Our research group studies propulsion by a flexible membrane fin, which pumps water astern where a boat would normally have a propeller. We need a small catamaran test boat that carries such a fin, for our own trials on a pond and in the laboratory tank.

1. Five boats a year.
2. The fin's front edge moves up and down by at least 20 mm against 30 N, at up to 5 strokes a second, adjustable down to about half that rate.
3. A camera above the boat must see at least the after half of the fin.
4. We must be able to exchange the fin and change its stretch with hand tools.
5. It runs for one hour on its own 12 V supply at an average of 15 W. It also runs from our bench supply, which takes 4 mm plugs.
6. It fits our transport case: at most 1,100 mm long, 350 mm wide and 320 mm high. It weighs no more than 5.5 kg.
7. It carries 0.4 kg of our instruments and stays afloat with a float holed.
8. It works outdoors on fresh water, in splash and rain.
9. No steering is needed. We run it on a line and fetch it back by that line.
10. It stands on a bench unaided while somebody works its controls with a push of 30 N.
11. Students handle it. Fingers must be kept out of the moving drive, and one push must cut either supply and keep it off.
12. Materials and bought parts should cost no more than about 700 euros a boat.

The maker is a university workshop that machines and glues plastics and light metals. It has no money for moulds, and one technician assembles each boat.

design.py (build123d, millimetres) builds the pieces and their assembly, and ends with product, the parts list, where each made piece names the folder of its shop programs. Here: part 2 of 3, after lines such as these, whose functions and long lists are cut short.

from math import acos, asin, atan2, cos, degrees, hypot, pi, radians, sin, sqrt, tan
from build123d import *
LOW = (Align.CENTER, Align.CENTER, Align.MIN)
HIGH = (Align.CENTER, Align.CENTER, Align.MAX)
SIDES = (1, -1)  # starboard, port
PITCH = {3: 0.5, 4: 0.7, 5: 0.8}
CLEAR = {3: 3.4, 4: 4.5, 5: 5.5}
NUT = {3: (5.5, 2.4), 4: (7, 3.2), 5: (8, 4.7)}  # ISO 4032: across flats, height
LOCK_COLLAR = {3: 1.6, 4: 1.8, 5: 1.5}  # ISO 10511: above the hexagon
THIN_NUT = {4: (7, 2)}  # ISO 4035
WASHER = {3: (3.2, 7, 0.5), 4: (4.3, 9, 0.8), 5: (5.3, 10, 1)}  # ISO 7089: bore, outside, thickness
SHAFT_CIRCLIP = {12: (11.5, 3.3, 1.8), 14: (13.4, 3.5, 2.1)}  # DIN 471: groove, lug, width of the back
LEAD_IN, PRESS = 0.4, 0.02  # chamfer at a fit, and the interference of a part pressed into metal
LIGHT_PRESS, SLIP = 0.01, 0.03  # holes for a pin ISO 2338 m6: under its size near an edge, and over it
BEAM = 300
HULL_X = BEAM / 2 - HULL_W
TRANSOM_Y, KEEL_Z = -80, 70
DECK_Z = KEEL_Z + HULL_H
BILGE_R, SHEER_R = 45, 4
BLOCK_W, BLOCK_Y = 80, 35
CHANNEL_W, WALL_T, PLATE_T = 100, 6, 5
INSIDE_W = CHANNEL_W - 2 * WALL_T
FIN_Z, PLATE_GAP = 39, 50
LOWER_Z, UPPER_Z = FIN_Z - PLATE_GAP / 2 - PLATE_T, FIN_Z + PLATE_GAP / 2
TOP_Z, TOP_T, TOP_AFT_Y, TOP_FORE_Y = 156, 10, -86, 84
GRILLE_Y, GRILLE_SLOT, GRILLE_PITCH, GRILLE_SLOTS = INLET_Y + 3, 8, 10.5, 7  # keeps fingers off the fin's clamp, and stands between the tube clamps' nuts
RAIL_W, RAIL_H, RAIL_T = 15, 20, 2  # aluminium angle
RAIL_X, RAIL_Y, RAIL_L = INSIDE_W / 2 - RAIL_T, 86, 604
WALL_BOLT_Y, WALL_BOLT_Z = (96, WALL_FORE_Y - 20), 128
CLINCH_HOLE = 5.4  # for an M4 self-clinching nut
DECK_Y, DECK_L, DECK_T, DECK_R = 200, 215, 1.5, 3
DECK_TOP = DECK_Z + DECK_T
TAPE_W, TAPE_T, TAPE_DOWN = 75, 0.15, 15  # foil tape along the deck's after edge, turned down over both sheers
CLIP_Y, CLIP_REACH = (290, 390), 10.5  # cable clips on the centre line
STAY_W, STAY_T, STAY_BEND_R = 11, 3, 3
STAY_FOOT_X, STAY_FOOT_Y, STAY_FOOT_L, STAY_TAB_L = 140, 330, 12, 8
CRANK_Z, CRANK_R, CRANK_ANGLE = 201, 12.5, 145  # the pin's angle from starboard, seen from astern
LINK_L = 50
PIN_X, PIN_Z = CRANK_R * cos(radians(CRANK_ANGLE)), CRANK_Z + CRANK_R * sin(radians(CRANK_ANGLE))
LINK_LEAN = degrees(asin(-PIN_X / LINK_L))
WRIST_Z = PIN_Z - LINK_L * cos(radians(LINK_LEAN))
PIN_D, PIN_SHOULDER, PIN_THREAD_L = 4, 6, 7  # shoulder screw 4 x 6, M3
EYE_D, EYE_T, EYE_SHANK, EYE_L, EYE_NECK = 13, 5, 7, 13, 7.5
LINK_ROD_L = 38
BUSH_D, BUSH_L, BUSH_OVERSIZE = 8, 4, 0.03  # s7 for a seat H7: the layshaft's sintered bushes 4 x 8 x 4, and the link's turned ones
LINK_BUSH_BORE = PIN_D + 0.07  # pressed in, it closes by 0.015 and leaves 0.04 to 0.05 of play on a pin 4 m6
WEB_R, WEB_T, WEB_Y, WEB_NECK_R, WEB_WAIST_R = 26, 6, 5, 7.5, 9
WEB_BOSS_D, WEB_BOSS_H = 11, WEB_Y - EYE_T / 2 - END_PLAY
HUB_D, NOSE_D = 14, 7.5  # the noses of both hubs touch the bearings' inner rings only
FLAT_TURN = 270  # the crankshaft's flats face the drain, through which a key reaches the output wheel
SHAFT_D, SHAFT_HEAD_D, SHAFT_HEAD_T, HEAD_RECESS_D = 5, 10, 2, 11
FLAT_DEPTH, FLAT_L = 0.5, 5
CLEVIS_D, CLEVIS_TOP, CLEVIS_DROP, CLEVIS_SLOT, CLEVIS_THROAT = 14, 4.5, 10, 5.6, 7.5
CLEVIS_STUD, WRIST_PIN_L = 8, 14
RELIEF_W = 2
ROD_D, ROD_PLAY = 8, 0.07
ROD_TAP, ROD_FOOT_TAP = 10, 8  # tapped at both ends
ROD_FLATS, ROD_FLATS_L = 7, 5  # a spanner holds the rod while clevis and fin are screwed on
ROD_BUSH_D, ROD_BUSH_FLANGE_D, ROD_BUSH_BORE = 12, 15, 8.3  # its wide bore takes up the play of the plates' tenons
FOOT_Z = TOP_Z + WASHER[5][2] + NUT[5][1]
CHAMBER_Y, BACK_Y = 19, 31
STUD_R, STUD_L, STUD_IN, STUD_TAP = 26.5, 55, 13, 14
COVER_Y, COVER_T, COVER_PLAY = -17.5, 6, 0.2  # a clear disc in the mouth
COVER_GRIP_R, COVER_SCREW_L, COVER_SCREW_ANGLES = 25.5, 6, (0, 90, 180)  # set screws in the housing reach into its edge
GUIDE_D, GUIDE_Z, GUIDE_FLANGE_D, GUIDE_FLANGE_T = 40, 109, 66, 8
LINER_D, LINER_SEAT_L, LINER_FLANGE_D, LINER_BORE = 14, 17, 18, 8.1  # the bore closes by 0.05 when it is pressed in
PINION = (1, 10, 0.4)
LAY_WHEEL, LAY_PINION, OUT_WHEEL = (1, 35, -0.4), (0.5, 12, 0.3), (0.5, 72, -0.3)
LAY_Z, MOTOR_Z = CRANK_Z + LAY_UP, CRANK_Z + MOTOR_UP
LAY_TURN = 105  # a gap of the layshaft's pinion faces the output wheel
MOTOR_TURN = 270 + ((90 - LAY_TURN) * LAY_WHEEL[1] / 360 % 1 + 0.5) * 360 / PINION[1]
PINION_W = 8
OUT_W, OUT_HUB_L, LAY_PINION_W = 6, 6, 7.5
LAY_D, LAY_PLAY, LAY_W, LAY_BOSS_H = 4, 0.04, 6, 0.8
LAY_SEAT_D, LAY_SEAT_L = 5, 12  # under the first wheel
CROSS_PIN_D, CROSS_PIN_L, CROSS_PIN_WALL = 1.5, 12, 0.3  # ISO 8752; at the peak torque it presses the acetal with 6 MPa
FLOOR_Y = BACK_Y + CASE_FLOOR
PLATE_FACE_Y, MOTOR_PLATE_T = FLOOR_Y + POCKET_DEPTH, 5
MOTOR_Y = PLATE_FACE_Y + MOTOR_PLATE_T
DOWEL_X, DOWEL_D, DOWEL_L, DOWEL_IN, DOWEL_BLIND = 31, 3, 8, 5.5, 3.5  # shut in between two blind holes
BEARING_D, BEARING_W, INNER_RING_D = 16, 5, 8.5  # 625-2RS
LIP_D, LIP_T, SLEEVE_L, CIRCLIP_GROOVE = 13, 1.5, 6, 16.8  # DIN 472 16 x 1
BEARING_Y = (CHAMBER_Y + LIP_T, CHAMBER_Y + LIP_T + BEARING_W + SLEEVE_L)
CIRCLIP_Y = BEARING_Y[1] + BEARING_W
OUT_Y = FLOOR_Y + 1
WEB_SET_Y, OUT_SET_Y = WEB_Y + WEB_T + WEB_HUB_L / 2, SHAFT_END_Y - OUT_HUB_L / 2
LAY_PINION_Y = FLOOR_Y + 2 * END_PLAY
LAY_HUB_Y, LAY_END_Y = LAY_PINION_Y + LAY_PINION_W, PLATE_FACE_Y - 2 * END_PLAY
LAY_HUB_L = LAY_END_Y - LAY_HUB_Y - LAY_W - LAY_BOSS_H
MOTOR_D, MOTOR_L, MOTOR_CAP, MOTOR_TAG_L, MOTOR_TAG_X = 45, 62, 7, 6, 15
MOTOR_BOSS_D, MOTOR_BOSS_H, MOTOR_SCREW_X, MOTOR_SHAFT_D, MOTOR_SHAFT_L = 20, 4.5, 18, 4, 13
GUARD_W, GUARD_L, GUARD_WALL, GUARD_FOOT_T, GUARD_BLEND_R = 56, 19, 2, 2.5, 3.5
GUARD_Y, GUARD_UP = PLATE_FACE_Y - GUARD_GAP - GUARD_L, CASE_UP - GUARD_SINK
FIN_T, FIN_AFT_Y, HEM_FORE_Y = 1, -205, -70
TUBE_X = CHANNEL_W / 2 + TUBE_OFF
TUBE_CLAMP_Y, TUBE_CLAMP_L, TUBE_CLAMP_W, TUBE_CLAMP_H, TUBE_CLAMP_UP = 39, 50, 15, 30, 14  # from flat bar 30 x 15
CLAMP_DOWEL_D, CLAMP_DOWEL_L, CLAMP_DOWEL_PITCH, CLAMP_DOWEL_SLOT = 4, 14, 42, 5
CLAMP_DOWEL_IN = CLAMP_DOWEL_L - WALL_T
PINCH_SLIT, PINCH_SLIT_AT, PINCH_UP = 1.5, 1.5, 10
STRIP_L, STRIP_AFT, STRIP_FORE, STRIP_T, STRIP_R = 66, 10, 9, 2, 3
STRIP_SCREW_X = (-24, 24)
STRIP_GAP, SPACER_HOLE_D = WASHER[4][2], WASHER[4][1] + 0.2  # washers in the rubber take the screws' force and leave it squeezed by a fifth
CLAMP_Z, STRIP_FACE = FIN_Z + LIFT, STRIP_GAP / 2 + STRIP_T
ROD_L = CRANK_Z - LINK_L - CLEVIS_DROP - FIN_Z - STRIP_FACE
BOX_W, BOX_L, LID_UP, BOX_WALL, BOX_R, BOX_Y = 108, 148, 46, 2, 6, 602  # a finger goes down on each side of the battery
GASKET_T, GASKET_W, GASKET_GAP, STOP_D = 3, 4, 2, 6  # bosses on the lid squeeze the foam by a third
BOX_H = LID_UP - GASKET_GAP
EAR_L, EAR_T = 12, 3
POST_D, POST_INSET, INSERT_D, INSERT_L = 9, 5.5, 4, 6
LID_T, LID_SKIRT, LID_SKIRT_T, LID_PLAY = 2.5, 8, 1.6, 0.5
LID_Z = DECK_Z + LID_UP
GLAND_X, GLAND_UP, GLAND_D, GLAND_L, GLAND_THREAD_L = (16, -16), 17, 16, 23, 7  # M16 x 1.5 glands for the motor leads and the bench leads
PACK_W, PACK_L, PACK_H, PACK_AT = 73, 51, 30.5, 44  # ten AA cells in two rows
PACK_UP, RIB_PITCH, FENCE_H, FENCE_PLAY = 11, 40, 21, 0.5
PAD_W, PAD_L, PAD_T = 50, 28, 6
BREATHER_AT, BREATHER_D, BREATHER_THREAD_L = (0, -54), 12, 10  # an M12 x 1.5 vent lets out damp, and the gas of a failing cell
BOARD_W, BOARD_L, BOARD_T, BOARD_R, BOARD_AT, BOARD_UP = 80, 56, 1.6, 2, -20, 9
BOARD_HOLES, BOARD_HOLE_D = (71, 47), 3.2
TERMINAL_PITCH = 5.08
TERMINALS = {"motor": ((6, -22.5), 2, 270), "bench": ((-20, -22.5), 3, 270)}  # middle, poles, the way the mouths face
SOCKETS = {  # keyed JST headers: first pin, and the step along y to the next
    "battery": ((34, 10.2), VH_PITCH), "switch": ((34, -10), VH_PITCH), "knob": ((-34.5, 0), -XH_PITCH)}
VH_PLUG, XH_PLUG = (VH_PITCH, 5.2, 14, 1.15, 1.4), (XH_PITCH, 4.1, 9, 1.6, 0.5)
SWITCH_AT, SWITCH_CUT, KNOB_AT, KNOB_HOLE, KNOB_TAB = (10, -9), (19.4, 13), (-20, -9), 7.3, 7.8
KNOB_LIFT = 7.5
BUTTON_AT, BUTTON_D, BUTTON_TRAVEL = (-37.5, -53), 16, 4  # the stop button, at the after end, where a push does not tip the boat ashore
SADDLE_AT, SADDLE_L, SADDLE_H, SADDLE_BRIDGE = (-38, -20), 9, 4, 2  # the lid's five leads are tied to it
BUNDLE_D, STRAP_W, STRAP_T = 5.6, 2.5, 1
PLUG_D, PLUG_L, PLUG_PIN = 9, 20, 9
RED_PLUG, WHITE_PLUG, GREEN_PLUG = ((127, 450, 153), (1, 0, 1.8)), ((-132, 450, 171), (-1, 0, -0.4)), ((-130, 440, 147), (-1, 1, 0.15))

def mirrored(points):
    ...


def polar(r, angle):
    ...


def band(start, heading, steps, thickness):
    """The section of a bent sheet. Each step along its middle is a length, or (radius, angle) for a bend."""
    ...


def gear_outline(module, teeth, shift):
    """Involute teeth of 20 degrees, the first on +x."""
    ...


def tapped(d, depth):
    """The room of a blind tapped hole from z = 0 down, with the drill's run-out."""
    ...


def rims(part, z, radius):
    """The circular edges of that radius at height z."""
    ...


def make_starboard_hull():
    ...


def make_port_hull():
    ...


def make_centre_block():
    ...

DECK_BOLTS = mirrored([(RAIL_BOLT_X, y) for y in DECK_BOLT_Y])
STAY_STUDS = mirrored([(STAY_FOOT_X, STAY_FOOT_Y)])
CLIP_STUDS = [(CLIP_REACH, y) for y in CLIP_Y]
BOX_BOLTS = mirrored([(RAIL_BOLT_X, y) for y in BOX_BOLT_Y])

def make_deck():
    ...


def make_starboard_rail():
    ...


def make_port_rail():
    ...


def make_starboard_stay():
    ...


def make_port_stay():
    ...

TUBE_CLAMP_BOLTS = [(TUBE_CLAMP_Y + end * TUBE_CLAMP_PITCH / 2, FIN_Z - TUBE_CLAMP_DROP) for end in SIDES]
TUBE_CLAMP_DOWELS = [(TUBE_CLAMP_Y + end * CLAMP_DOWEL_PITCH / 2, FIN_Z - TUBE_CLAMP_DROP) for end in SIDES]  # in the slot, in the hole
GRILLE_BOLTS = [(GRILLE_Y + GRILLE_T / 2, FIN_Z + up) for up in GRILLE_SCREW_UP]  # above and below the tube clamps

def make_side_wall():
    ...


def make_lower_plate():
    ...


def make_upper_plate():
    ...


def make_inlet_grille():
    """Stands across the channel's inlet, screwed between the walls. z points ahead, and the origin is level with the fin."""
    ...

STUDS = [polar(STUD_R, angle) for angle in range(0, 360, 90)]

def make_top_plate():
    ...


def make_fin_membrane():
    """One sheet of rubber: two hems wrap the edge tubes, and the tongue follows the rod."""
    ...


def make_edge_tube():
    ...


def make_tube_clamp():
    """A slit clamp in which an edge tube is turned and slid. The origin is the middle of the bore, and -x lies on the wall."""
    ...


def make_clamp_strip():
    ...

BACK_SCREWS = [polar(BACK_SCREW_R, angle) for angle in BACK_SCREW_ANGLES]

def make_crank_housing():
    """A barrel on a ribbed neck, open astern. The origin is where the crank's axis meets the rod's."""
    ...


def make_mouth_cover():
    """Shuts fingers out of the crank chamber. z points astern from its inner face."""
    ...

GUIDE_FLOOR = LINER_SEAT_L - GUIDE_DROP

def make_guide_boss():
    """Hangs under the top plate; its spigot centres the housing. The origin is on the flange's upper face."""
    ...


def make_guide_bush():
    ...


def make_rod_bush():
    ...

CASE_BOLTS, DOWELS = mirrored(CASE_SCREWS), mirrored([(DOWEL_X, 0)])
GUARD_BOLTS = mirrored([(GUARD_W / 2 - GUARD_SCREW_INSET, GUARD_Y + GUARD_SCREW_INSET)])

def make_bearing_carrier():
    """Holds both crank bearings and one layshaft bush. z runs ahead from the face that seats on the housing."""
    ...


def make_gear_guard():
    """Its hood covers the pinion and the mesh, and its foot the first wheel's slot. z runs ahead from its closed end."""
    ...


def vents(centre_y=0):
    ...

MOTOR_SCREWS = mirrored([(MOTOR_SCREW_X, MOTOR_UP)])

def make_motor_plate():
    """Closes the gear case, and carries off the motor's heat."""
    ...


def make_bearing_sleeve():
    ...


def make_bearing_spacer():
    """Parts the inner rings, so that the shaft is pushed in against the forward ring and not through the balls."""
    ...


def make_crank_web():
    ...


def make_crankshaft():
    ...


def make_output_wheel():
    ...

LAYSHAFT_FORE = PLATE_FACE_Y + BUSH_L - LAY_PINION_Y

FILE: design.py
def make_layshaft():
    with BuildPart() as shaft:  # the second pinion is cut on its shaft
        Cylinder((LAY_D - LAY_PLAY) / 2, BUSH_L, align=LOW)
        Cylinder((LAY_D - LAY_PLAY) / 2, LAYSHAFT_FORE, align=HIGH)
        chamfer(shaft.edges().group_by(Axis.Z)[0] + shaft.edges().group_by(Axis.Z)[-1], LEAD_IN)
        Cylinder((LAY_SEAT_D - LAY_PLAY) / 2, LAY_PINION_W + LAY_SEAT_L, align=HIGH)
        chamfer(rims(shaft, -LAY_PINION_W - LAY_SEAT_L, (LAY_SEAT_D - LAY_PLAY) / 2), LEAD_IN)
        extrude(gear_outline(*LAY_PINION), -LAY_PINION_W)
        with Locations((0, 0, -LAY_PINION_W - LAY_HUB_L / 2)):
            Cylinder(CROSS_PIN_D / 2, 2 * LAY_SEAT_D, rotation=(0, 90, 0), mode=Mode.SUBTRACT)
    return shaft.part


def make_layshaft_wheel():
    with BuildPart() as wheel:
        extrude(Pos(0, 0, -LAY_HUB_L) * gear_outline(*LAY_WHEEL), -LAY_W)
        Cylinder(HUB_D / 2, LAY_HUB_L, align=HIGH)
        Cylinder(NOSE_D / 2, LAY_END_Y - LAY_HUB_Y, align=HIGH)
        Hole(LAY_SEAT_D / 2)
        chamfer(rims(wheel, 0, LAY_SEAT_D / 2), LEAD_IN)
        with Locations((0, 0, -LAY_HUB_L / 2)):
            Cylinder(CROSS_PIN_D / 2, 2 * HUB_D, rotation=(0, 90, 0), mode=Mode.SUBTRACT)
    return wheel.part


def make_motor_pinion():
    with BuildPart() as pinion:
        extrude(gear_outline(*PINION), -PINION_W)
        Hole((MOTOR_SHAFT_D - PRESS) / 2)
        chamfer(rims(pinion, -PINION_W, (MOTOR_SHAFT_D - PRESS) / 2), LEAD_IN)
    return pinion.part


def eye_outline():
    with BuildSketch() as outline:
        Circle(EYE_D / 2)
        Rectangle(EYE_SHANK, EYE_L, align=(Align.CENTER, Align.MAX))
        fillet(outline.vertices().filter_by(lambda v: -EYE_D / 2 < v.Y < -1), 3.5)
    return outline.sketch


def make_link_eye():
    with BuildPart() as eye:
        extrude(eye_outline(), EYE_SHANK / 2, both=True)
        with Locations(*[(0, -EYE_NECK, side * EYE_SHANK / 2) for side in SIDES]):
            Box(2 * EYE_D, 2 * EYE_D, EYE_SHANK - EYE_T, align=(Align.CENTER, Align.MIN, Align.CENTER), mode=Mode.SUBTRACT)
        Hole(BUSH_D / 2)
        chamfer(rims(eye, EYE_T / 2, BUSH_D / 2) + rims(eye, -EYE_T / 2, BUSH_D / 2), LEAD_IN)
        Cylinder(4 / 2, EYE_L, rotation=(90, 0, 0), align=LOW, mode=Mode.SUBTRACT)  # M4 for the link's rod
    return eye.part


def make_link_bush():
    with BuildPart() as bush:  # greased
        Cylinder((BUSH_D + BUSH_OVERSIZE) / 2, BUSH_L)
        Hole(LINK_BUSH_BORE / 2)
        chamfer(bush.edges().filter_by(GeomType.CIRCLE), LEAD_IN)
    return bush.part


CLEVIS_RELIEF_D = 3.8


def make_clevis():
    """The wrist pin slips through the countersunk cheek and is pressed into the other, which lies on the anvil, so that nothing bends the fork."""
    with BuildPart() as clevis:  # about the wrist pin
        with Locations((0, 0, CLEVIS_TOP)):
            Cylinder(CLEVIS_D / 2, CLEVIS_TOP + CLEVIS_DROP, align=HIGH)
        Cylinder(CLEVIS_RELIEF_D / 2, CLEVIS_DROP + RELIEF_W, align=HIGH)
        with Locations((0, 0, -CLEVIS_DROP - RELIEF_W)):
            Cylinder(5 / 2, CLEVIS_STUD - RELIEF_W, align=HIGH)  # M5
        chamfer(rims(clevis, -CLEVIS_DROP - CLEVIS_STUD, 5 / 2), 0.6)
        with Locations((0, 0, -CLEVIS_THROAT)):
            Box(2 * CLEVIS_D, CLEVIS_SLOT, 2 * CLEVIS_D, align=LOW, mode=Mode.SUBTRACT)
        Cylinder((PIN_D - LIGHT_PRESS) / 2, 2 * CLEVIS_D, rotation=(90, 0, 0), mode=Mode.SUBTRACT)
        with Locations(Plane.XZ.offset(CLEVIS_D / 2)):
            CounterSinkHole((PIN_D + SLIP) / 2, PIN_D / 2 + LEAD_IN, CLEVIS_D / 2, 90)
    return clevis.part


def make_push_rod():
    with BuildPart() as rod:
        Cylinder((ROD_D - ROD_PLAY) / 2, ROD_L, align=LOW)
        chamfer(rod.edges().group_by(Axis.Z)[0], LEAD_IN)
        with GridLocations(ROD_FLATS + ROD_D, 0, 2, 1):
            Box(ROD_D, ROD_D, ROD_FLATS_L, align=LOW, mode=Mode.SUBTRACT)
        with Locations(Rot(180, 0, 0)):
            add(tapped(4, ROD_FOOT_TAP), mode=Mode.SUBTRACT)  # M4 for the fin
        with Locations((0, 0, ROD_L)):
            add(tapped(5, ROD_TAP), mode=Mode.SUBTRACT)  # M5 for the clevis
    return rod.part


# ---------------------------------------------------------------- splash box and controller

POST_GRID = (BOX_W - 2 * POST_INSET, BOX_L - 2 * POST_INSET)
POSTS = mirrored([(POST_GRID[0] / 2, row * POST_GRID[1] / 2) for row in (1, 0, -1)])
BOARD_POSTS = mirrored([(BOARD_HOLES[0] / 2, BOARD_AT + side * BOARD_HOLES[1] / 2) for side in SIDES])


def make_splash_box():
    with BuildPart() as box:
        with BuildSketch():
            RectangleRounded(2 * (RAIL_X + RAIL_W), BOX_L + 2 * EAR_L, BOX_R)
            with Locations(*[(x, y - BOX_Y) for x, y in BOX_BOLTS]):
                Circle(CLEAR[3] / 2 + 0.1, mode=Mode.SUBTRACT)
        extrude(amount=EAR_T)
        with BuildSketch():
            RectangleRounded(BOX_W, BOX_L, BOX_R)
        extrude(amount=BOX_H)
        with BuildSketch(Plane.XY.offset(BOX_WALL)):
            RectangleRounded(BOX_W - 2 * BOX_WALL, BOX_L - 2 * BOX_WALL, BOX_R - BOX_WALL)
            with Locations(*POSTS):
                Circle(POST_D / 2, mode=Mode.SUBTRACT)
        extrude(amount=BOX_H, mode=Mode.SUBTRACT)
        with BuildSketch():  # a fence round the battery
            with Locations((0, PACK_AT)):
                Rectangle(PACK_W + 2 * (FENCE_PLAY + BOX_WALL), PACK_L + 2 * (FENCE_PLAY + BOX_WALL))
                Rectangle(PACK_W + 2 * FENCE_PLAY, PACK_L + 2 * FENCE_PLAY, mode=Mode.SUBTRACT)
        extrude(amount=FENCE_H)
        with Locations((0, PACK_AT)), GridLocations(RIB_PITCH, 0, 2, 1):
            Box(2 * BOX_WALL, PACK_L + 2 * FENCE_PLAY, PACK_UP, align=LOW)  # ribs keep it off a wet floor
        with Locations(*BOARD_POSTS):
            Cylinder(POST_D / 2 - 0.5, BOARD_UP, align=LOW)
        with Locations(*[(x, y, BOX_H) for x, y in POSTS], *[(x, y, BOARD_UP) for x, y in BOARD_POSTS]):
            Hole(INSERT_D / 2, INSERT_L + 1)
        with BuildSketch(Plane.XZ.offset(BOX_L / 2)):
            with Locations(*[(x, GLAND_UP) for x in GLAND_X]):
                Circle(GLAND_D / 2 + 0.2)
        extrude(amount=-BOX_WALL, mode=Mode.SUBTRACT)
    return box.part


def make_box_lid():
    grow = LID_PLAY + LID_SKIRT_T
    with BuildPart() as lid:
        with BuildSketch(Plane.XY.offset(-LID_SKIRT)):
            RectangleRounded(BOX_W + 2 * grow, BOX_L + 2 * grow, BOX_R + grow)
        extrude(amount=LID_SKIRT + LID_T)
        chamfer(lid.edges().group_by(Axis.Z)[-1], 0.5)
        with BuildSketch():
            RectangleRounded(BOX_W + 2 * LID_PLAY, BOX_L + 2 * LID_PLAY, BOX_R + LID_PLAY)
        extrude(amount=-LID_SKIRT, mode=Mode.SUBTRACT)
        with Locations(*POSTS):
            Cylinder(STOP_D / 2, GASKET_GAP, align=HIGH)
            Hole(CLEAR[3] / 2 + 0.1)
        with BuildSketch():
            with Locations(SWITCH_AT):
                Rectangle(*SWITCH_CUT)  # rocker switch 21 x 15
            with Locations(KNOB_AT):
                Circle(KNOB_HOLE / 2)  # M7 bush of the potentiometer
            with Locations(BREATHER_AT):
                Circle(BREATHER_D / 2 + 0.2)
            with Locations(BUTTON_AT):
                Circle(BUTTON_D / 2 + 0.2)
        extrude(amount=LID_T, mode=Mode.SUBTRACT)
        with Locations(SADDLE_AT):
            Box(BUNDLE_D, SADDLE_L, SADDLE_H, align=HIGH)
            Box(BUNDLE_D, STRAP_W + 1, SADDLE_H - SADDLE_BRIDGE, align=HIGH, mode=Mode.SUBTRACT)
        with Locations(KNOB_AT), Locations((KNOB_TAB, 0)):
            Cylinder(3 / 2, LID_T - 0.8, align=LOW, mode=Mode.SUBTRACT)  # its tab stops it turning
    return lid.part


def make_lid_gasket():
    with BuildPart() as gasket:
        with BuildSketch():
            RectangleRounded(BOX_W, BOX_L, BOX_R)
            Rectangle(BOX_W - 2 * GASKET_W, BOX_L - 2 * GASKET_W, mode=Mode.SUBTRACT)
            with Locations(*POSTS):
                Circle(STOP_D / 2 + 2.2)
                Circle(STOP_D / 2 + 0.2, mode=Mode.SUBTRACT)
        extrude(amount=GASKET_T)
    return gasket.part


def make_battery_pad():
    with BuildPart() as pad:  # squeezed by a quarter between lid and battery
        with BuildSketch():
            RectangleRounded(PAD_W, PAD_L, 3)
        extrude(amount=PAD_T)
    return pad.part


def board_outline():
    with BuildSketch() as outline:
        RectangleRounded(BOARD_W, BOARD_L, BOARD_R)
    return outline.sketch


def make_controller_board():
    with BuildPart() as board:
        with BuildSketch():
            add(board_outline())
            with GridLocations(*BOARD_HOLES, 2, 2):
                Circle(BOARD_HOLE_D / 2, mode=Mode.SUBTRACT)
        extrude(amount=BOARD_T)
    return board.part


def pole(name, number):
    """Where a pole of a terminal block lies on the board; pole 1 is the left one, looking into the mouths."""
    (x, y), poles, facing = TERMINALS[name]
    dx, dy = polar((number - (poles + 1) / 2) * TERMINAL_PITCH, facing + 90)
    return x + dx, y + dy


def socket_pin(name, number):
    (x, y), step = SOCKETS[name]
    return x, y + (number - 1) * step


# ---------------------------------------------------------------- bought parts

def make_motor():
    """Brushed can motor; its face lies on z = 0."""
    with BuildPart() as motor:
        Cylinder(MOTOR_D / 2, MOTOR_L - MOTOR_CAP, align=HIGH)
        fillet(motor.edges().group_by(Axis.Z)[-1], 1)
        Cylinder(MOTOR_D / 2 - 0.5, MOTOR_L, align=HIGH)
        Cylinder(MOTOR_BOSS_D / 2, MOTOR_BOSS_H, align=LOW)
        chamfer(motor.edges().group_by(Axis.Z)[-1], 0.8)
        Cylinder(MOTOR_SHAFT_D / 2 + 0.02, 2 * MOTOR_BOSS_H + 12, mode=Mode.SUBTRACT)
        with Locations((0, 0, -MOTOR_L)):
            Cylinder(MOTOR_BOSS_D / 3, MOTOR_TAG_L / 2, align=HIGH)
            with GridLocations(2 * MOTOR_TAG_X, 0, 2, 1):
                Box(0.6, 4, MOTOR_TAG_L, align=HIGH)
        with GridLocations(2 * MOTOR_SCREW_X, 0, 2, 1):
            Hole(4 / 2, 6)
        extrude(vents(), -12, mode=Mode.SUBTRACT)
        with Locations(*[(0, side * MOTOR_D / 2, 14 - MOTOR_L) for side in SIDES]):
            Box(14, 5, 8, mode=Mode.SUBTRACT)  # windows at the brushes
    return motor.part


def make_motor_shaft():
    with BuildPart() as shaft:
        with Locations((0, 0, MOTOR_SHAFT_L)):
            Cylinder(MOTOR_SHAFT_D / 2, MOTOR_SHAFT_L + MOTOR_BOSS_H + 5.9, align=HIGH)
        chamfer(shaft.edges().group_by(Axis.Z)[-1], 0.3)
    return shaft.part


def make_motor_capacitor():
    with BuildPart() as capacitor:
        Cylinder(4, 2.4)
        fillet(capacitor.edges().filter_by(GeomType.CIRCLE), 1)
        Cylinder(0.3, 2 * MOTOR_TAG_X - 1, rotation=(0, 90, 0))
        with Locations((0, 0, -0.3)), GridLocations(2 * MOTOR_TAG_X - 1.2, 0, 2, 1):
            Cylinder(0.3, MOTOR_TAG_L - 1.5, align=LOW)  # the leads lie along the tags
    return capacitor.part


def ring(bore, outside, width, edge=0):
    with BuildPart() as plain:
        Cylinder(outside / 2, width, align=LOW)
        Hole(bore / 2)
        if edge:
            chamfer(plain.edges().filter_by(GeomType.CIRCLE), edge)
    return plain.part


def make_bearing_inner_ring():
    return ring(SHAFT_D, INNER_RING_D, BEARING_W)


def make_bearing_outer_ring():
    with BuildPart() as outer:
        Cylinder(BEARING_D / 2, BEARING_W, align=LOW)
        Hole(INNER_RING_D / 2 + 0.05)
        with Locations((0, 0, 0), (0, 0, BEARING_W)):
            Cylinder(LIP_D / 2, 0.6, mode=Mode.SUBTRACT)  # the seals lie back
    return outer.part


def make_circlip():
    outer = CIRCLIP_GROOVE / 2
    with BuildPart() as clip:
        with BuildSketch():
            Circle(outer)
            with Locations((0, -0.4)):
                Circle(outer - 1.6, mode=Mode.SUBTRACT)
            with Locations(*mirrored([(3.6, -5.4)])):
                Circle(1.7)
                Circle(0.85, mode=Mode.SUBTRACT)
            Rectangle(4.2, 2 * outer, align=(Align.CENTER, Align.MAX), mode=Mode.SUBTRACT)
        extrude(amount=1)
    return clip.part


def shaft_circlip(d):
    groove, lug, back = SHAFT_CIRCLIP[d]
    inner, gap, wide, eye = groove / 2, 3.3, 3.4, 1.7
    across = (gap + wide) / 2
    with BuildPart() as clip:  # DIN 471, its gap toward -y
        with BuildSketch():
            with Locations((0, 0.2 * back)):
                Circle(inner + 0.8 * back)
            with Locations(*mirrored([(across, -0.6 * inner)])):
                Rectangle(wide, inner + lug, align=(Align.CENTER, Align.MAX))
            Circle(inner + lug, mode=Mode.INTERSECT)
            Circle(inner, mode=Mode.SUBTRACT)
            Rectangle(gap, d, align=(Align.CENTER, Align.MAX), mode=Mode.SUBTRACT)
            with Locations(*mirrored([(across, -sqrt((inner + lug - eye) ** 2 - across ** 2))])):
                Circle(eye / 2, mode=Mode.SUBTRACT)
        extrude(amount=1)
    return clip.part


def make_sintered_bush():
    return ring(PIN_D + 0.02, BUSH_D + BUSH_OVERSIZE, BUSH_L, 0.2)


def hex_socket(across, top, depth):
    with BuildPart() as socket:
        with BuildSketch(Plane.XY.offset(top)):
            RegularPolygon(across / 2, 6, major_radius=False)
        extrude(amount=-depth)
    return socket.part


def make_crank_pin():
    with BuildPart() as screw:  # shoulder screw; the shoulder's end lies on z = 0
        with Locations((0, 0, PIN_SHOULDER)):
            Cylinder(7 / 2, 3, align=LOW)
        chamfer(screw.edges().group_by(Axis.Z)[-1], 0.3)
        add(hex_socket(2, PIN_SHOULDER + 3, 1.5), mode=Mode.SUBTRACT)
        Cylinder(PIN_D / 2 - 0.01, PIN_SHOULDER, align=LOW)
        Cylinder(3 / 2, PIN_THREAD_L, align=HIGH)
        chamfer(screw.edges().group_by(Axis.Z)[0], 0.3)
    return screw.part


def threaded_rod(d, length):
    with BuildPart() as rod:
        Cylinder(d / 2, length, align=HIGH)
        chamfer(rod.edges().filter_by(GeomType.CIRCLE), 0.6 * PITCH[d])
    return rod.part


def pin(d, length):
    """A dowel pin or a self-clinching stud, from z = 0 up."""
    with BuildPart() as dowel:
        Cylinder(d / 2, length, align=LOW)
        chamfer(dowel.edges().group_by(Axis.Z)[-1], d / 10)
    return dowel.part


def make_cross_pin():
    with BuildPart() as spring_pin:
        Cylinder(CROSS_PIN_D / 2, CROSS_PIN_L)
        chamfer(spring_pin.edges().filter_by(GeomType.CIRCLE), CROSS_PIN_WALL / 2)
        Hole(CROSS_PIN_D / 2 - CROSS_PIN_WALL)
        Box(0.2, CROSS_PIN_D, CROSS_PIN_L, align=(Align.CENTER, Align.MAX, Align.CENTER), mode=Mode.SUBTRACT)
    return spring_pin.part


def button_screw(length):
    d, head, high, key = 3, 5.7, 1.65, 2  # ISO 7380 M3
    with BuildPart() as screw:
        with BuildSketch(Plane.XZ):
            with BuildLine():
                Polyline((0.4 * d, high), (0, high), (0, -length), (0.4 * d, -length), (d / 2, 0.1 * d - length), (d / 2, 0), (head / 2, 0), (head / 2, 0.15 * high))
                RadiusArc((head / 2, 0.15 * high), (0.4 * d, high), -d)
            make_face()
        revolve(axis=Axis.Z)
        add(hex_socket(key, high, 0.65 * high), mode=Mode.SUBTRACT)
    return screw.part


def pan_screw(length):
    head, high = 8, 3.1  # ISO 7045 M4
    with BuildPart() as screw:
        Cylinder(head / 2, high, align=LOW)
        fillet(screw.edges().group_by(Axis.Z)[-1], 1.7)
        Cylinder(4 / 2, length, align=HIGH)
        chamfer(screw.edges().group_by(Axis.Z)[0], LEAD_IN)
        with Locations((0, 0, high)), PolarLocations(0, 2, angular_range=180):
            Box(4.2, 0.9, 2, align=HIGH, mode=Mode.SUBTRACT)
    return screw.part


def hex_bolt(length):
    with BuildPart() as bolt:  # ISO 4017 M4
        add(nut(4, NUT[4][0], 2.8))
        Cylinder(4 / 2, 2.8, align=LOW)
        Cylinder(4 / 2, length, align=HIGH)
        chamfer(bolt.edges().group_by(Axis.Z)[0], LEAD_IN)
    return bolt.part


def socket_set_screw(length):
    with BuildPart() as screw:
        add(threaded_rod(3, length))
        add(hex_socket(1.5, 0, 2), mode=Mode.SUBTRACT)
    return screw.part


def nut(d, across, high, collar=0):
    """A hexagon nut; the collar holds a nylon insert."""
    with BuildPart() as hexagon:
        Cylinder(across * 0.58, high, align=LOW)
        chamfer(hexagon.edges().filter_by(GeomType.CIRCLE), across * 0.07)
        add(hex_socket(across, high, high), mode=Mode.INTERSECT)
        if collar:
            Cylinder(across * 0.46, high + collar, align=LOW)
            fillet(hexagon.edges().group_by(Axis.Z)[-1], collar / 3)
        Hole(d / 2)
    return hexagon.part


def lock_nut(d):
    return nut(d, *NUT[d], LOCK_COLLAR[d])


def make_clinch_nut():
    with BuildPart() as clinch:
        Cylinder(7.9 / 2, 2, align=LOW)
        Cylinder(CLINCH_HOLE / 2, 0.9, align=HIGH)
        Hole(4 / 2)
    return clinch.part


def make_insert():
    with BuildPart() as insert:
        Cylinder(INSERT_D / 2, INSERT_L, align=HIGH)
        Hole(3 / 2)
    return insert.part


def make_battery():
    with BuildPart() as pack:
        with BuildSketch(Plane.XZ):
            RectangleRounded(PACK_W, PACK_H, 7, align=(Align.CENTER, Align.MIN))
        extrude(amount=PACK_L / 2, both=True)
    return pack.part


SWITCH_DEPTH, SWITCH_TAB_L, SWITCH_TABS, SWITCH_PIVOT, SWITCH_TILT = 12.5, 7.5, (-7, 0, 7), 1, 10


def make_switch_housing():
    with BuildPart() as housing:
        Box(21, 15, 2, align=LOW)
        fillet(housing.edges().filter_by(Axis.Z), 1)
        Box(18.9, 12.7, SWITCH_DEPTH, align=HIGH)
        with BuildSketch(Plane.XZ):  # snap wedges
            Polygon((9.4, -LID_T + 0.2), (9.4, -8), (10.2, -LID_T - 0.3), align=None)
            mirror(about=Plane.YZ)
        extrude(amount=3, both=True)
        with Locations((0, 0, -4.6)):
            Box(16.9, 11.3, 21, align=LOW, mode=Mode.SUBTRACT)
        with Locations((0, 0, SWITCH_PIVOT)):
            Cylinder(0.65, 12.2, rotation=(90, 0, 0), mode=Mode.SUBTRACT)
        with Locations(*[(x, 0, -SWITCH_DEPTH) for x in SWITCH_TABS]):
            Box(0.8, 4.8, SWITCH_TAB_L, align=HIGH)
    return housing.part


def make_switch_rocker():
    with BuildPart() as rocker:
        with BuildSketch(Plane.XZ):
            with Locations((0, SWITCH_PIVOT)):
                Circle(8.3)
                Polygon((0, 1.3), (-8.3, 2.8), (-8.3, -2), (8.3, -2), (8.3, 2.8), align=None, mode=Mode.INTERSECT)
        extrude(amount=5.5, both=True)
        with Locations((0, 0, SWITCH_PIVOT)):
            Cylinder(0.6, 12.1, rotation=(90, 0, 0))
    return rocker.part


BUTTON_COLLAR_D, BUTTON_COLLAR_H, BUTTON_THREAD_L, BUTTON_NUT_H = 20, 5, 9.5, 4
BUTTON_SEAL_T, BUTTON_SEAL_GAP = 1, 0.8  # its nut squeezes the rubber washer by a fifth
BUTTON_HEAD_D, BUTTON_HEAD_H, BUTTON_RISE, BUTTON_STEM_D = 30, 14, 27, 13
BUTTON_DEPTH, BUTTON_TAB_L, BUTTON_TAB_X, BUTTON_TAB_Y = 28, 6, -4.4, 6.7


def make_stop_body():
    with BuildPart() as body:  # the collar's underside lies on z = 0
        Cylinder(BUTTON_COLLAR_D / 2, BUTTON_COLLAR_H, align=LOW)
        fillet(body.edges().group_by(Axis.Z)[-1], 1.2)
        Cylinder(BUTTON_D / 2, BUTTON_THREAD_L, align=HIGH)
        Cylinder(BUTTON_STEM_D / 2 + 0.15, BUTTON_COLLAR_H, align=LOW, mode=Mode.SUBTRACT)
    return body.part


def make_stop_head():
    with BuildPart() as head:
        with Locations((0, 0, BUTTON_RISE)):
            Cylinder(BUTTON_HEAD_D / 2, BUTTON_HEAD_H, align=HIGH)
        fillet(head.edges().group_by(Axis.Z)[-1], BUTTON_HEAD_H / 2)
        fillet(head.edges().group_by(Axis.Z)[0], 1.5)
        with Locations((0, 0, BUTTON_RISE)):
            Cylinder(BUTTON_STEM_D / 2, BUTTON_RISE - BUTTON_TRAVEL, align=HIGH)
    return head.part


def make_stop_nut():
    with BuildPart() as fixing_ring:
        add(ring(BUTTON_D, BUTTON_COLLAR_D, BUTTON_NUT_H))
        with PolarLocations(BUTTON_COLLAR_D / 2, 12):
            Hole(1)
    return fixing_ring.part


def make_stop_contacts():
    with BuildPart() as contacts:  # clips onto the body's end
        with Locations((0, 0, -BUTTON_THREAD_L)):
            Box(BUTTON_COLLAR_D, BUTTON_COLLAR_D, 6, align=HIGH)
            fillet(contacts.edges().filter_by(Axis.Z), 2)
            Box(17.3, 17.8, BUTTON_DEPTH - BUTTON_THREAD_L, align=HIGH)
        with Locations(*[(BUTTON_TAB_X, end * BUTTON_TAB_Y, -BUTTON_DEPTH) for end in SIDES]):
            Box(2.8, 0.5, BUTTON_TAB_L, align=HIGH)
    return contacts.part


def make_cable_tie():
    """Closed over the saddle's bridge and round the leads. The origin is on the bundle's axis."""
    r = BUNDLE_D / 2
    with BuildPart() as tie:
        with BuildSketch(Plane.XZ):
            for grow, mode in ((STRAP_T, Mode.ADD), (0, Mode.SUBTRACT)):
                Circle(r + grow, mode=mode)
                Rectangle(BUNDLE_D + 2 * grow, r + SADDLE_BRIDGE + grow, align=(Align.CENTER, Align.MIN), mode=mode)
        extrude(amount=STRAP_W / 2, both=True)
        with Locations((r, 0, 0)):
            Box(3.6, 4.7, 5, align=(Align.MIN, Align.CENTER, Align.CENTER))
    return tie.part


POT_LUGS, POT_REACH, POT_LUG_Z, POT_SHAFT_L = (-5, 0, 5), 17.5, -3.5, 20


def make_potentiometer_body():
    with BuildPart() as body:
        Cylinder(16.5 / 2, 8.5, align=HIGH)
        fillet(body.edges().group_by(Axis.Z)[0], 0.8)
        with Locations((0, 0, POT_LUG_Z + 0.9)):
            Box(14, 12.5, 1.4, align=(Align.CENTER, Align.MAX, Align.CENTER))
        with Locations(*[(x, -POT_REACH / 2, POT_LUG_Z) for x in POT_LUGS]):
            Box(2.2, POT_REACH, 0.5)
        Cylinder(7 / 2, 7, align=LOW)  # M7 x 0.75
        with Locations((KNOB_TAB, 0, 0.5)):
            Box(0.9, 2.4, 2)
        with Locations((0, 0, -1.5)):
            Cylinder(3.06, 9, align=LOW, mode=Mode.SUBTRACT)
    return body.part


def d_shaft():
    with BuildSketch() as section:  # 6 mm shaft with a flat, 4.5 across
        Circle(3)
        split(bisect_by=Plane.XZ.offset(-1.5))
    return section.sketch


def make_potentiometer_shaft():
    with BuildPart() as shaft:
        with Locations((0, 0, -1.4)):
            Cylinder(3, POT_SHAFT_L / 2 - 0.6, align=LOW)
        extrude(d_shaft(), POT_SHAFT_L)
    return shaft.part


def make_speed_knob():
    with BuildPart() as knob:
        with BuildSketch():
            Circle(15 / 2)
            with PolarLocations(7.75, 18):
                Circle(0.9, mode=Mode.SUBTRACT)
        extrude(amount=16)
        Cylinder(6, 2.5, align=LOW, mode=Mode.SUBTRACT)
        extrude(d_shaft(), 13, mode=Mode.SUBTRACT)
        with Locations((0, 4, 16)):
            Box(1.2, 4.5, 0.8, mode=Mode.SUBTRACT)  # pointer
    return knob.part


def make_cable_gland():
    with BuildPart() as gland:  # body, dome nut and seals as one; the sealing ring lies on z = 0
        Cylinder(18 / 2, GLAND_L, align=LOW)
        fillet(gland.edges().group_by(Axis.Z)[-1], 4)
        add(hex_socket(19, 5.5, 4.5))
        add(hex_socket(19, 15, 8.5))
        Cylinder(GLAND_D / 2, GLAND_THREAD_L, align=HIGH)
        Hole(8 / 2)
    return gland.part


def make_breather():
    with BuildPart() as vent:  # its O-ring lies on z = 0
        Cylinder(15 / 2, 7, align=LOW)
        fillet(vent.edges().group_by(Axis.Z)[-1], 1)
        add(hex_socket(16, 5, 4))
        Cylinder(BREATHER_D / 2, BREATHER_THREAD_L, align=HIGH)
        Cylinder(7 / 2, BREATHER_THREAD_L, align=HIGH, mode=Mode.SUBTRACT)
    return vent.part


CLIP_T, CLIP_UP = 1.2, 3.7

def make_cable_clip():
    legs = CLIP_REACH + 5
    with BuildPart() as clip:  # nylon P-clip for a bundle of 5
        with BuildSketch(Plane.XZ):
            Rectangle(legs, 2 * CLIP_T, align=Align.MIN)
            with Locations((0, CLIP_UP)):
                Circle(CLIP_UP)
                Circle(CLIP_UP - CLIP_T, mode=Mode.SUBTRACT)
        extrude(amount=5, both=True)
        fillet(clip.edges().filter_by(Axis.Z).group_by(Axis.X)[-1], 4)
        with Locations((CLIP_REACH, 0)):
            Hole(4.4 / 2)
    return clip.part


def make_plug():
    with BuildPart() as plug:  # insulated 4 mm plug; the lead enters at z = 0
        Cone(PLUG_D / 3, PLUG_D / 2, PLUG_L / 3, align=LOW)
        with Locations((0, 0, PLUG_L / 3)):
            Cylinder(PLUG_D / 2, 2 * PLUG_L / 3, align=LOW)
        Cylinder(4 / 2, PLUG_L + PLUG_PIN, align=LOW)
        fillet(plug.edges().group_by(Axis.Z)[-1], 1.5)
    return plug.part


def crimp_housing(poles, pitch, width, height, end, key):
    """A JST plug. The origin is on the board, under its first pole; the others follow along y."""
    with BuildPart() as housing:
        with Locations((key, (poles - 1) * pitch / 2, height)):
            Box(width, (poles - 1) * pitch + 2 * end, height - 0.8, align=HIGH)
            Box(width + 1, poles * pitch + 1, 1.5, align=HIGH)  # the grip
        with Locations(*[(0, k * pitch) for k in range(poles)]):
            Hole(pitch / 5)
    return housing.part


def make_deck_tape():
    """The origin is the middle of the deck's after edge, on its upper face."""
    slope, drop = acos(SHEER_R / (SHEER_R + DECK_T)), sqrt((SHEER_R + DECK_T) ** 2 - SHEER_R ** 2)
    fold = TAPE_T / 2 * tan(slope / 2)
    steps = [BEAM / 2 - SHEER_R - fold, (TAPE_T, -degrees(slope)), drop - fold, (SHEER_R + TAPE_T / 2, degrees(slope) - 90), TAPE_DOWN]
    with BuildPart() as tape:
        extrude(Plane.XZ * band((0, TAPE_T / 2), 0, steps, TAPE_T), TAPE_W, dir=(0, 1, 0))
        mirror(about=Plane.YZ)
    return tape.part


# ---------------------------------------------------------------- places

SET_SCREW_L = 4


def astern(x, y, z, turn=0):
    """The piece's z points astern and its y up."""
    return Pos(x, y, z) * Rot(90, 0, 0) * Rot(0, 0, turn)


def ahead(x, y, z):
    """The piece's z points ahead and its y up."""
    return Pos(x, y, z) * Rot(90, 0, 0) * Rot(0, 180, 0)


def abeam(side, x, y, z):
    """The piece's z points to that side."""
    return Pos(x, y, z) * Rot(0, 90 * side, 0)


def hanging(x, y, z):
    return Pos(x, y, z) * Rot(180, 0, 0)


def set_screw_at(y):
    return astern(0, y, CRANK_Z, FLAT_TURN) * Pos(SHAFT_D / 2 - FLAT_DEPTH + SET_SCREW_L, 0, 0) * Rot(0, 90, 0)


def plug_at(at, way):
    return Plane(at, z_dir=way).location


def in_box(x, y, z):
    return x, BOX_Y + y, z


def in_socket(name, number=1):
    x, y = socket_pin(name, number)
    return Pos(in_box(x, BOARD_AT + y, DECK_Z + BOARD_UP + BOARD_T))


if __name__ == "__main__":
    side_wall, edge_tube, tube_clamp, clamp_strip = make_side_wall(), make_edge_tube(), make_tube_clamp(), make_clamp_strip()
    link_eye, link_bush = make_link_eye(), make_link_bush()
    inner_ring, outer_ring, bush, set_screw = make_bearing_inner_ring(), make_bearing_outer_ring(), make_sintered_bush(), socket_set_screw(SET_SCREW_L)
    stud, dowel, stay_stud, clip_stud = threaded_rod(5, STUD_L), pin(DOWEL_D, DOWEL_L), pin(3, 10), pin(4, 10)
    clinch_nut, insert, thin_nut_m4, nut_m5 = make_clinch_nut(), make_insert(), nut(4, *THIN_NUT[4]), nut(5, *NUT[5])
    lock_m3, lock_m4, lock_m5 = (lock_nut(d) for d in (3, 4, 5))
    washer_m3, washer_m4, washer_m5 = (ring(*WASHER[d]) for d in (3, 4, 5))
    screw_m3x6, screw_m3x10, screw_m3x12, screw_m3x16 = (button_screw(length) for length in (6, 10, 12, 16))
    bolt_m4x12, pan_m4x10, pan_m4x20, pan_m4x30 = hex_bolt(12), pan_screw(10), pan_screw(20), pan_screw(30)
    clamp_dowel, cover_screw = pin(CLAMP_DOWEL_D, CLAMP_DOWEL_L), socket_set_screw(COVER_SCREW_L)
    gland, gland_nut, cable_clip, plug = make_cable_gland(), nut(GLAND_D, 22, 5), make_cable_clip(), make_plug()

    big_end = astern(PIN_X, 0, PIN_Z, LINK_LEAN)
    small_end = astern(0, 0, WRIST_Z, LINK_LEAN + 180)
    wall_bolts = [(side, y) for y in WALL_BOLT_Y for side in SIDES]
    clamp_bolts = [(side, y, z) for side in SIDES for y, z in TUBE_CLAMP_BOLTS]
    flange_z, strip_top, strip_bottom = TOP_Z - TOP_T - GUIDE_FLANGE_T, CLAMP_Z + STRIP_FACE, CLAMP_Z - STRIP_FACE
    board_z, lid_top, box_aft = DECK_Z + BOARD_UP, LID_Z + LID_T, BOX_Y - BOX_L / 2
    gland_z, clip_top, knob, switch = DECK_Z + GLAND_UP, DECK_TOP + 2 * CLIP_T, in_box(*KNOB_AT, LID_Z), in_box(*SWITCH_AT, LID_Z + LID_T)
    button, bundle_z = in_box(*BUTTON_AT, lid_top + BUTTON_SEAL_GAP), LID_Z - SADDLE_H - BUNDLE_D / 2
    guard_foot_z = CRANK_Z + GUARD_UP + GUARD_FOOT_T

    assembly = Compound(children=[
        Pos(HULL_X, TRANSOM_Y, KEEL_Z) * make_starboard_hull(),  # Starboard hull-1
        Pos(-HULL_X, TRANSOM_Y, KEEL_Z) * make_port_hull(),  # Port hull-1
        Pos(0, BLOCK_Y, KEEL_Z) * make_centre_block(),  # Centre block-1
        Pos(0, DECK_Y, DECK_Z) * make_deck(),  # Deck-1
        Pos(0, DECK_Y, DECK_TOP) * make_deck_tape(),  # Deck tape-1
        Pos(RAIL_X, RAIL_Y, DECK_Z) * make_starboard_rail(),  # Starboard rail-1
        Pos(-RAIL_X, RAIL_Y, DECK_Z) * make_port_rail(),  # Port rail-1
        Pos(STAY_FOOT_X, STAY_FOOT_Y, DECK_TOP) * make_starboard_stay(),  # Starboard stay-1
        Pos(-STAY_FOOT_X, STAY_FOOT_Y, DECK_TOP) * make_port_stay(),  # Port stay-1
        *[Pos(x, y, DECK_Z) * stay_stud for x, y in STAY_STUDS],  # Stay stud
        *[Pos(x, y, DECK_Z) * clip_stud for x, y in CLIP_STUDS],  # Clip stud
        *[Pos(x, y, DECK_TOP + STAY_T) * lock_m3 for x, y in STAY_STUDS],  # Stay nut
        *[Pos(x, y, DECK_TOP) * screw_m3x10 for x, y in DECK_BOLTS],  # Deck screw
        *[hanging(x, y, DECK_Z - RAIL_T) * lock_m3 for x, y in DECK_BOLTS + BOX_BOLTS],  # Rail nut
        *[abeam(-side, side * RAIL_X, y, WALL_BOLT_Z) * clinch_nut for side, y in wall_bolts],  # Clinch nut
        *[abeam(side, side * CHANNEL_W / 2, y, WALL_BOLT_Z) * washer_m4 for side, y in wall_bolts],  # Wall washer
        *[abeam(side, side * (CHANNEL_W / 2 + WASHER[4][2]), y, WALL_BOLT_Z) * bolt_m4x12 for side, y in wall_bolts],  # Wall screw

        *[Plane.YZ.offset(x).location * side_wall for x in (INSIDE_W / 2, -CHANNEL_W / 2)],  # Side wall
        Pos(0, 0, LOWER_Z) * make_lower_plate(),  # Lower plate-1
        Pos(0, 0, UPPER_Z) * make_upper_plate(),  # Upper plate-1
        ahead(0, GRILLE_Y, FIN_Z) * make_inlet_grille(),  # Inlet grille-1
        *[abeam(side, side * CHANNEL_W / 2, y, z) * washer_m3 for side in SIDES for y, z in GRILLE_BOLTS],  # Grille washer
        *[abeam(side, side * (CHANNEL_W / 2 + WASHER[3][2]), y, z) * screw_m3x12 for side in SIDES for y, z in GRILLE_BOLTS],  # Grille screw
        Pos(0, 0, TOP_Z - TOP_T) * make_top_plate(),  # Top plate-1
        Pos(0, 0, UPPER_Z + PLATE_T) * make_rod_bush(),  # Rod bush-1
        hanging(0, 0, UPPER_Z) * shaft_circlip(ROD_BUSH_D),  # Rod bush circlip-1
        Pos(0, 0, FIN_Z) * make_fin_membrane(),  # Fin membrane-1
        *[ahead(side * TUBE_X, FIN_AFT_Y, FIN_Z) * edge_tube for side in SIDES],  # Edge tube
        *[way(side * TUBE_X, TUBE_CLAMP_Y, FIN_Z) * tube_clamp for side, way in zip(SIDES, (astern, ahead))],  # Tube clamp
        *[abeam(side, side * (CHANNEL_W / 2 + TUBE_CLAMP_W), TUBE_CLAMP_Y, FIN_Z + PINCH_UP) * screw_m3x12 for side in SIDES],  # Tube screw
        *[abeam(-side, side * INSIDE_W / 2, y, z) * washer_m4 for side, y, z in clamp_bolts],  # Tube clamp washer
        *[abeam(-side, side * (INSIDE_W / 2 - WASHER[4][2]), y, z) * lock_m4 for side, y, z in clamp_bolts],  # Tube clamp nut
        *[abeam(side, side * (CHANNEL_W / 2 + TUBE_CLAMP_W), y, z) * pan_m4x30 for side, y, z in clamp_bolts],  # Tube clamp screw
        *[abeam(-side, side * (CHANNEL_W / 2 + CLAMP_DOWEL_IN), y, z) * clamp_dowel for side in SIDES for y, z in TUBE_CLAMP_DOWELS],  # Tube clamp dowel
        *[Pos(0, 0, z) * clamp_strip for z in (strip_top - STRIP_T, strip_bottom)],  # Clamp strip
        *[Pos(x, 0, CLAMP_Z - STRIP_GAP / 2) * washer_m4 for x in (0, *STRIP_SCREW_X)],  # Clamp spacer
        *[Pos(x, 0, strip_top) * screw_m3x10 for x in STRIP_SCREW_X],  # Clamp screw
        *[hanging(x, 0, strip_bottom) * lock_m3 for x in STRIP_SCREW_X],  # Clamp nut
        hanging(0, 0, strip_bottom) * pan_m4x10,  # Rod screw-1

        Pos(0, 0, CRANK_Z) * make_crank_housing(),  # Crank housing-1
        astern(0, COVER_Y, CRANK_Z) * make_mouth_cover(),  # Mouth cover-1
        *[astern(0, COVER_Y - COVER_T / 2, CRANK_Z, angle) * Pos(COVER_GRIP_R + COVER_SCREW_L, 0, 0) * Rot(0, 90, 0) * cover_screw for angle in COVER_SCREW_ANGLES],  # Cover screw
        Pos(0, 0, TOP_Z - TOP_T) * make_guide_boss(),  # Guide boss-1
        Pos(0, 0, TOP_Z - TOP_T + GUIDE_FLOOR) * make_guide_bush(),  # Guide bush-1
        hanging(0, 0, GUIDE_Z) * shaft_circlip(LINER_D),  # Guide bush circlip-1
        *[Pos(x, y, FOOT_Z + STUD_IN) * stud for x, y in STUDS],  # Housing stud
        *[hanging(x, y, FOOT_Z) * nut_m5 for x, y in STUDS],  # Stud nut
        *[hanging(x, y, flange_z - WASHER[5][2]) * lock_m5 for x, y in STUDS],  # Stud lock nut
        *[Pos(x, y, z) * washer_m5 for z in (TOP_Z, flange_z - WASHER[5][2]) for x, y in STUDS],  # Stud washer
        ahead(0, BACK_Y, CRANK_Z) * make_bearing_carrier(),  # Bearing carrier-1
        *[astern(x, CHAMBER_Y, CRANK_Z + z) * pan_m4x20 for x, z in BACK_SCREWS],  # Carrier screw
        astern(0, CHAMBER_Y, LAY_Z) * pan_m4x10,  # Oil plug-1
        *[ahead(0, y, CRANK_Z) * outer_ring for y in BEARING_Y],  # Bearing outer ring
        *[ahead(0, y, CRANK_Z) * inner_ring for y in BEARING_Y],  # Bearing inner ring
        ahead(0, BEARING_Y[0] + BEARING_W, CRANK_Z) * make_bearing_sleeve(),  # Bearing sleeve-1
        ahead(0, BEARING_Y[0] + BEARING_W, CRANK_Z) * make_bearing_spacer(),  # Bearing spacer-1
        ahead(0, CIRCLIP_Y, CRANK_Z) * make_circlip(),  # Circlip-1
        *[ahead(0, y, LAY_Z) * bush for y in (FLOOR_Y - BUSH_L, PLATE_FACE_Y)],  # Layshaft bush
        *[ahead(x, PLATE_FACE_Y - DOWEL_IN, CRANK_Z + z) * dowel for x, z in DOWELS],  # Dowel
        ahead(0, PLATE_FACE_Y, CRANK_Z) * make_motor_plate(),  # Motor plate-1
        *[ahead(x, MOTOR_Y + (STAY_T if z > 0 else 0), CRANK_Z + z) * screw_m3x16 for x, z in CASE_BOLTS],  # Case screw
        astern(0, MOTOR_Y, MOTOR_Z) * make_motor(),  # Motor-1
        astern(0, MOTOR_Y, MOTOR_Z) * make_motor_shaft(),  # Motor shaft-1
        astern(0, MOTOR_Y + MOTOR_L + MOTOR_TAG_L - 1, MOTOR_Z) * make_motor_capacitor(),  # Motor capacitor-1
        *[astern(x, PLATE_FACE_Y, CRANK_Z + z, 30) * pan_m4x10 for x, z in MOTOR_SCREWS],  # Motor screw
        astern(0, MOTOR_Y - MOTOR_SHAFT_L, MOTOR_Z, MOTOR_TURN) * make_motor_pinion(),  # Motor pinion-1
        ahead(0, GUARD_Y, CRANK_Z) * make_gear_guard(),  # Gear guard-1
        *[Pos(x, y, guard_foot_z) * washer_m3 for x, y in GUARD_BOLTS],  # Guard washer
        *[Pos(x, y, guard_foot_z + WASHER[3][2]) * screw_m3x10 for x, y in GUARD_BOLTS],  # Guard screw
        astern(0, LAY_PINION_Y, LAY_Z, LAY_TURN) * make_layshaft(),  # Layshaft-1
        astern(0, LAY_HUB_Y, LAY_Z, LAY_TURN) * make_layshaft_wheel(),  # Layshaft wheel-1
        astern(0, OUT_Y, CRANK_Z, FLAT_TURN) * make_output_wheel(),  # Output wheel-1
        astern(0, WEB_Y, CRANK_Z, FLAT_TURN) * make_crankshaft(),  # Crankshaft-1
        astern(0, WEB_Y, CRANK_Z, CRANK_ANGLE) * make_crank_web(),  # Crank web-1
        *[set_screw_at(y) * set_screw for y in (WEB_SET_Y, OUT_SET_Y)],  # Set screw
        astern(0, LAY_HUB_Y + LAY_HUB_L / 2, LAY_Z, LAY_TURN) * Rot(0, 90, 0) * make_cross_pin(),  # Cross pin-1
        astern(PIN_X, WEB_Y - WEB_BOSS_H, PIN_Z) * make_crank_pin(),  # Crank pin-1
        astern(PIN_X, WEB_Y - WEB_BOSS_H - PIN_SHOULDER + WASHER[4][2], PIN_Z) * washer_m4,  # Thrust washer-1
        *[end * link_eye for end in (big_end, small_end)],  # Link eye
        *[end * link_bush for end in (big_end, small_end)],  # Link bush
        *[end * Pos(0, -EYE_L, 0) * Rot(90, 0, 0) * thin_nut_m4 for end in (big_end, small_end)],  # Link nut
        big_end * Pos(0, (LINK_ROD_L - LINK_L) / 2, 0) * Rot(-90, 0, 0) * threaded_rod(4, LINK_ROD_L),  # Link rod-1
        Pos(0, 0, WRIST_Z) * make_clevis(),  # Clevis-1
        ahead(0, -WRIST_PIN_L / 2, WRIST_Z) * pin(PIN_D, WRIST_PIN_L),  # Wrist pin-1
        Pos(0, 0, strip_top) * make_push_rod(),  # Push rod-1

        Pos(0, BOX_Y, DECK_Z) * make_splash_box(),  # Splash box-1
        *[Pos(x, y, DECK_Z + EAR_T) * screw_m3x10 for x, y in BOX_BOLTS],  # Box screw
        *[Pos(in_box(x, y, z)) * insert for places, z in ((POSTS, DECK_Z + BOX_H), (BOARD_POSTS, board_z)) for x, y in places],  # Insert
        Pos(in_box(0, BOARD_AT, board_z)) * make_controller_board(),  # Controller board-1
        *[Pos(in_box(x, y, board_z + BOARD_T)) * screw_m3x6 for x, y in BOARD_POSTS],  # Board screw
        Pos(in_box(0, PACK_AT, DECK_Z + PACK_UP)) * make_battery(),  # Battery-1
        in_socket("switch") * crimp_housing(3, *VH_PLUG),  # Switch plug-1
        in_socket("knob") * Rot(0, 0, 180) * crimp_housing(2, *XH_PLUG),  # Knob plug-1
        Pos(in_box(0, PACK_AT, LID_Z - PAD_T)) * make_battery_pad(),  # Battery pad-1
        Pos(0, BOX_Y, DECK_Z + BOX_H) * make_lid_gasket(),  # Lid gasket-1
        Pos(0, BOX_Y, LID_Z) * make_box_lid(),  # Box lid-1
        Pos(in_box(*BREATHER_AT, lid_top)) * make_breather(),  # Breather-1
        hanging(*in_box(*BREATHER_AT, LID_Z)) * nut(BREATHER_D, 17, 5),  # Breather nut-1
        *[Pos(in_box(x, y, lid_top)) * screw_m3x10 for x, y in POSTS],  # Lid screw
        Pos(switch) * make_switch_housing(),  # Switch housing-1
        Pos(switch) * make_switch_rocker(),  # Switch rocker-1
        Pos(button) * make_stop_body(),  # Stop button body-1
        Pos(in_box(*BUTTON_AT, lid_top)) * ring(BUTTON_D, BUTTON_COLLAR_D, BUTTON_SEAL_T),  # Stop button seal-1
        Pos(button) * make_stop_head(),  # Stop button head-1
        hanging(*in_box(*BUTTON_AT, LID_Z)) * make_stop_nut(),  # Stop button nut-1
        Pos(button) * make_stop_contacts(),  # Stop button contacts-1
        Pos(in_box(*SADDLE_AT, bundle_z)) * make_cable_tie(),  # Cable tie-1
        Pos(knob) * make_potentiometer_body(),  # Potentiometer body-1
        Pos(knob) * make_potentiometer_shaft(),  # Potentiometer shaft-1
        Pos(knob) * Pos(0, 0, LID_T) * nut(7, 10, 2.5),  # Potentiometer nut-1
        Pos(knob) * Pos(0, 0, KNOB_LIFT) * make_speed_knob(),  # Speed knob-1
        *[astern(x, box_aft, gland_z) * gland for x in GLAND_X],  # Cable gland
        *[ahead(x, box_aft + BOX_WALL, gland_z) * gland_nut for x in GLAND_X],  # Gland nut
        *[Pos(0, y, DECK_TOP) * cable_clip for y in CLIP_Y],  # Cable clip
        *[Pos(x, y, clip_top) * washer_m4 for x, y in CLIP_STUDS],  # Clip washer
        *[Pos(x, y, clip_top + WASHER[4][2]) * lock_m4 for x, y in CLIP_STUDS],  # Clip nut
        plug_at(*RED_PLUG) * plug,  # Red plug-1
        plug_at(*WHITE_PLUG) * plug,  # White plug-1
        plug_at(*GREEN_PLUG) * plug,  # Green plug-1
    ])

    def copies(name, *numbers):
        return [f"{name}-{n}" for n in (numbers if len(numbers) > 1 else range(1, numbers[0] + 1))]

    def made(name, material, finish, **more):
        return {name: {"folder": name.lower().replace(" ", "_"), "material": material, "finish": finish, **more}}

    def stainless(standard, *names, finish="stainless steel"):
        return {name: {"bought": standard, "material": "stainless steel A2", "finish": finish} for name in names}

    def thread(male, d, start, end, pitch=None):
        return {"male": male, "d": d, "pitch": pitch or PITCH[d], "from": start, "to": end}

    def put(names, way, travel):
        return {"put": names if isinstance(names, list) else [names], "from": way, "travel": travel}

    def first(*names):
        return {"put": list(names)}

    def cable(d, colour, *points):
        return {"d": d, "finish": f"{colour} plastic", "through": [["frame", list(at), list(way)] for at, way in points]}

    def terminal(name, number, leaving=True):
        """The end of a wire in a terminal block."""
        x, y = pole(name, number)
        return in_box(x, BOARD_AT + y, board_z + BOARD_T + 3), (*polar(1 if leaving else -1, TERMINALS[name][2]), 0)

    UP, DOWN, AHEAD, ASTERN, STARBOARD, PORT = [0, 0, 1], [0, 0, -1], [0, 1, 0], [0, -1, 0], [1, 0, 0], [-1, 0, 0]
    FOAM, GREY, BRIGHT = "#eef2ee foam", "#6f7c88 plastic", "aluminium"
    MOTOR = "brushed DC motor 45 x 62, 12 V 21 W, 7000 rpm, 0.032 N m at 2.3 A"
    SWITCH = "sealed rocker switch 21 x 15, IP65 with its panel seal, cut-out 19.2 x 13, 1-pole on-off-on, 10 A"
    POT = "sealed rotary potentiometer 16 mm, IP65 with its panel seal, 100k linear, D shaft 20, M7"
    STOP = "emergency stop button 16 mm, 30 mm head, twist release, 1 NC, 5 A, IP65"
    deck_studs, inserts = [*copies("Stay stud", 2), *copies("Clip stud", 2)], copies("Insert", len(POSTS + BOARD_POSTS))
    link_axis = [-sin(radians(LINK_LEAN)), 0, cos(radians(LINK_LEAN))]

    def motor_lead(side, colour, number):
        x, tag_y, clip_z = side * 1.2, MOTOR_Y + MOTOR_L + MOTOR_TAG_L, DECK_TOP + CLIP_UP
        return cable(2.2, colour, terminal("motor", number), ((GLAND_X[0] + x, box_aft + GLAND_THREAD_L, gland_z), ASTERN), ((GLAND_X[0] + x, box_aft - GLAND_L, gland_z), ASTERN),
                     ((x, CLIP_Y[1] + 15, clip_z), ASTERN), ((x, CLIP_Y[1] - 6, clip_z), ASTERN), ((x, CLIP_Y[0] + 6, clip_z), ASTERN), ((x, CLIP_Y[0] - 8, clip_z), ASTERN),
                     ((side * 6, tag_y + 70, MOTOR_Z - 50), (0, -1, 1.2)), ((side * MOTOR_TAG_X, tag_y, MOTOR_Z), ASTERN))

    def bench_lead(d, colour, number, dx, dz, *points):
        x, z = GLAND_X[1] + dx, gland_z + dz
        return cable(d, colour, terminal("bench", number), ((x, box_aft + GLAND_THREAD_L, z), ASTERN), ((x, box_aft - GLAND_L, z), ASTERN), *points)

    def socket(name, number):
        """The end of a wire in its plug."""
        x, y, z = in_socket(name, number).position
        return (x, y, z + {"battery": 10, "switch": VH_PLUG[2], "knob": XH_PLUG[2]}[name]), DOWN

    def battery_lead(colour, number):
        (x, _, z), _ = end = socket("battery", number)
        return cable(2.2, colour, (in_box(x - 9 + 3 * number, PACK_AT - PACK_L / 2, z + 11), ASTERN), end)

    # The lid's leads are tied to its saddle. From there each runs 160 or more, in a loop, to a keyed plug on the board.
    # Turned over to port or astern the lid takes 140 of that, so it lies beside the box while the battery is changed; unplugged, it comes away.
    def in_bundle(left, up, *places):
        """One lead's points beside the bundle's middle, which passes each (x, y, heading)."""
        return [(in_box(x + polar(left, heading + 90)[0], y + polar(left, heading + 90)[1], bundle_z + up), (*polar(1, heading), 0)) for x, y, heading in places]

    tied = [(SADDLE_AT[0], SADDLE_AT[1] - 5, 90), (SADDLE_AT[0], -3, 90), (-25, 10, 0), (15, 10, 0)]
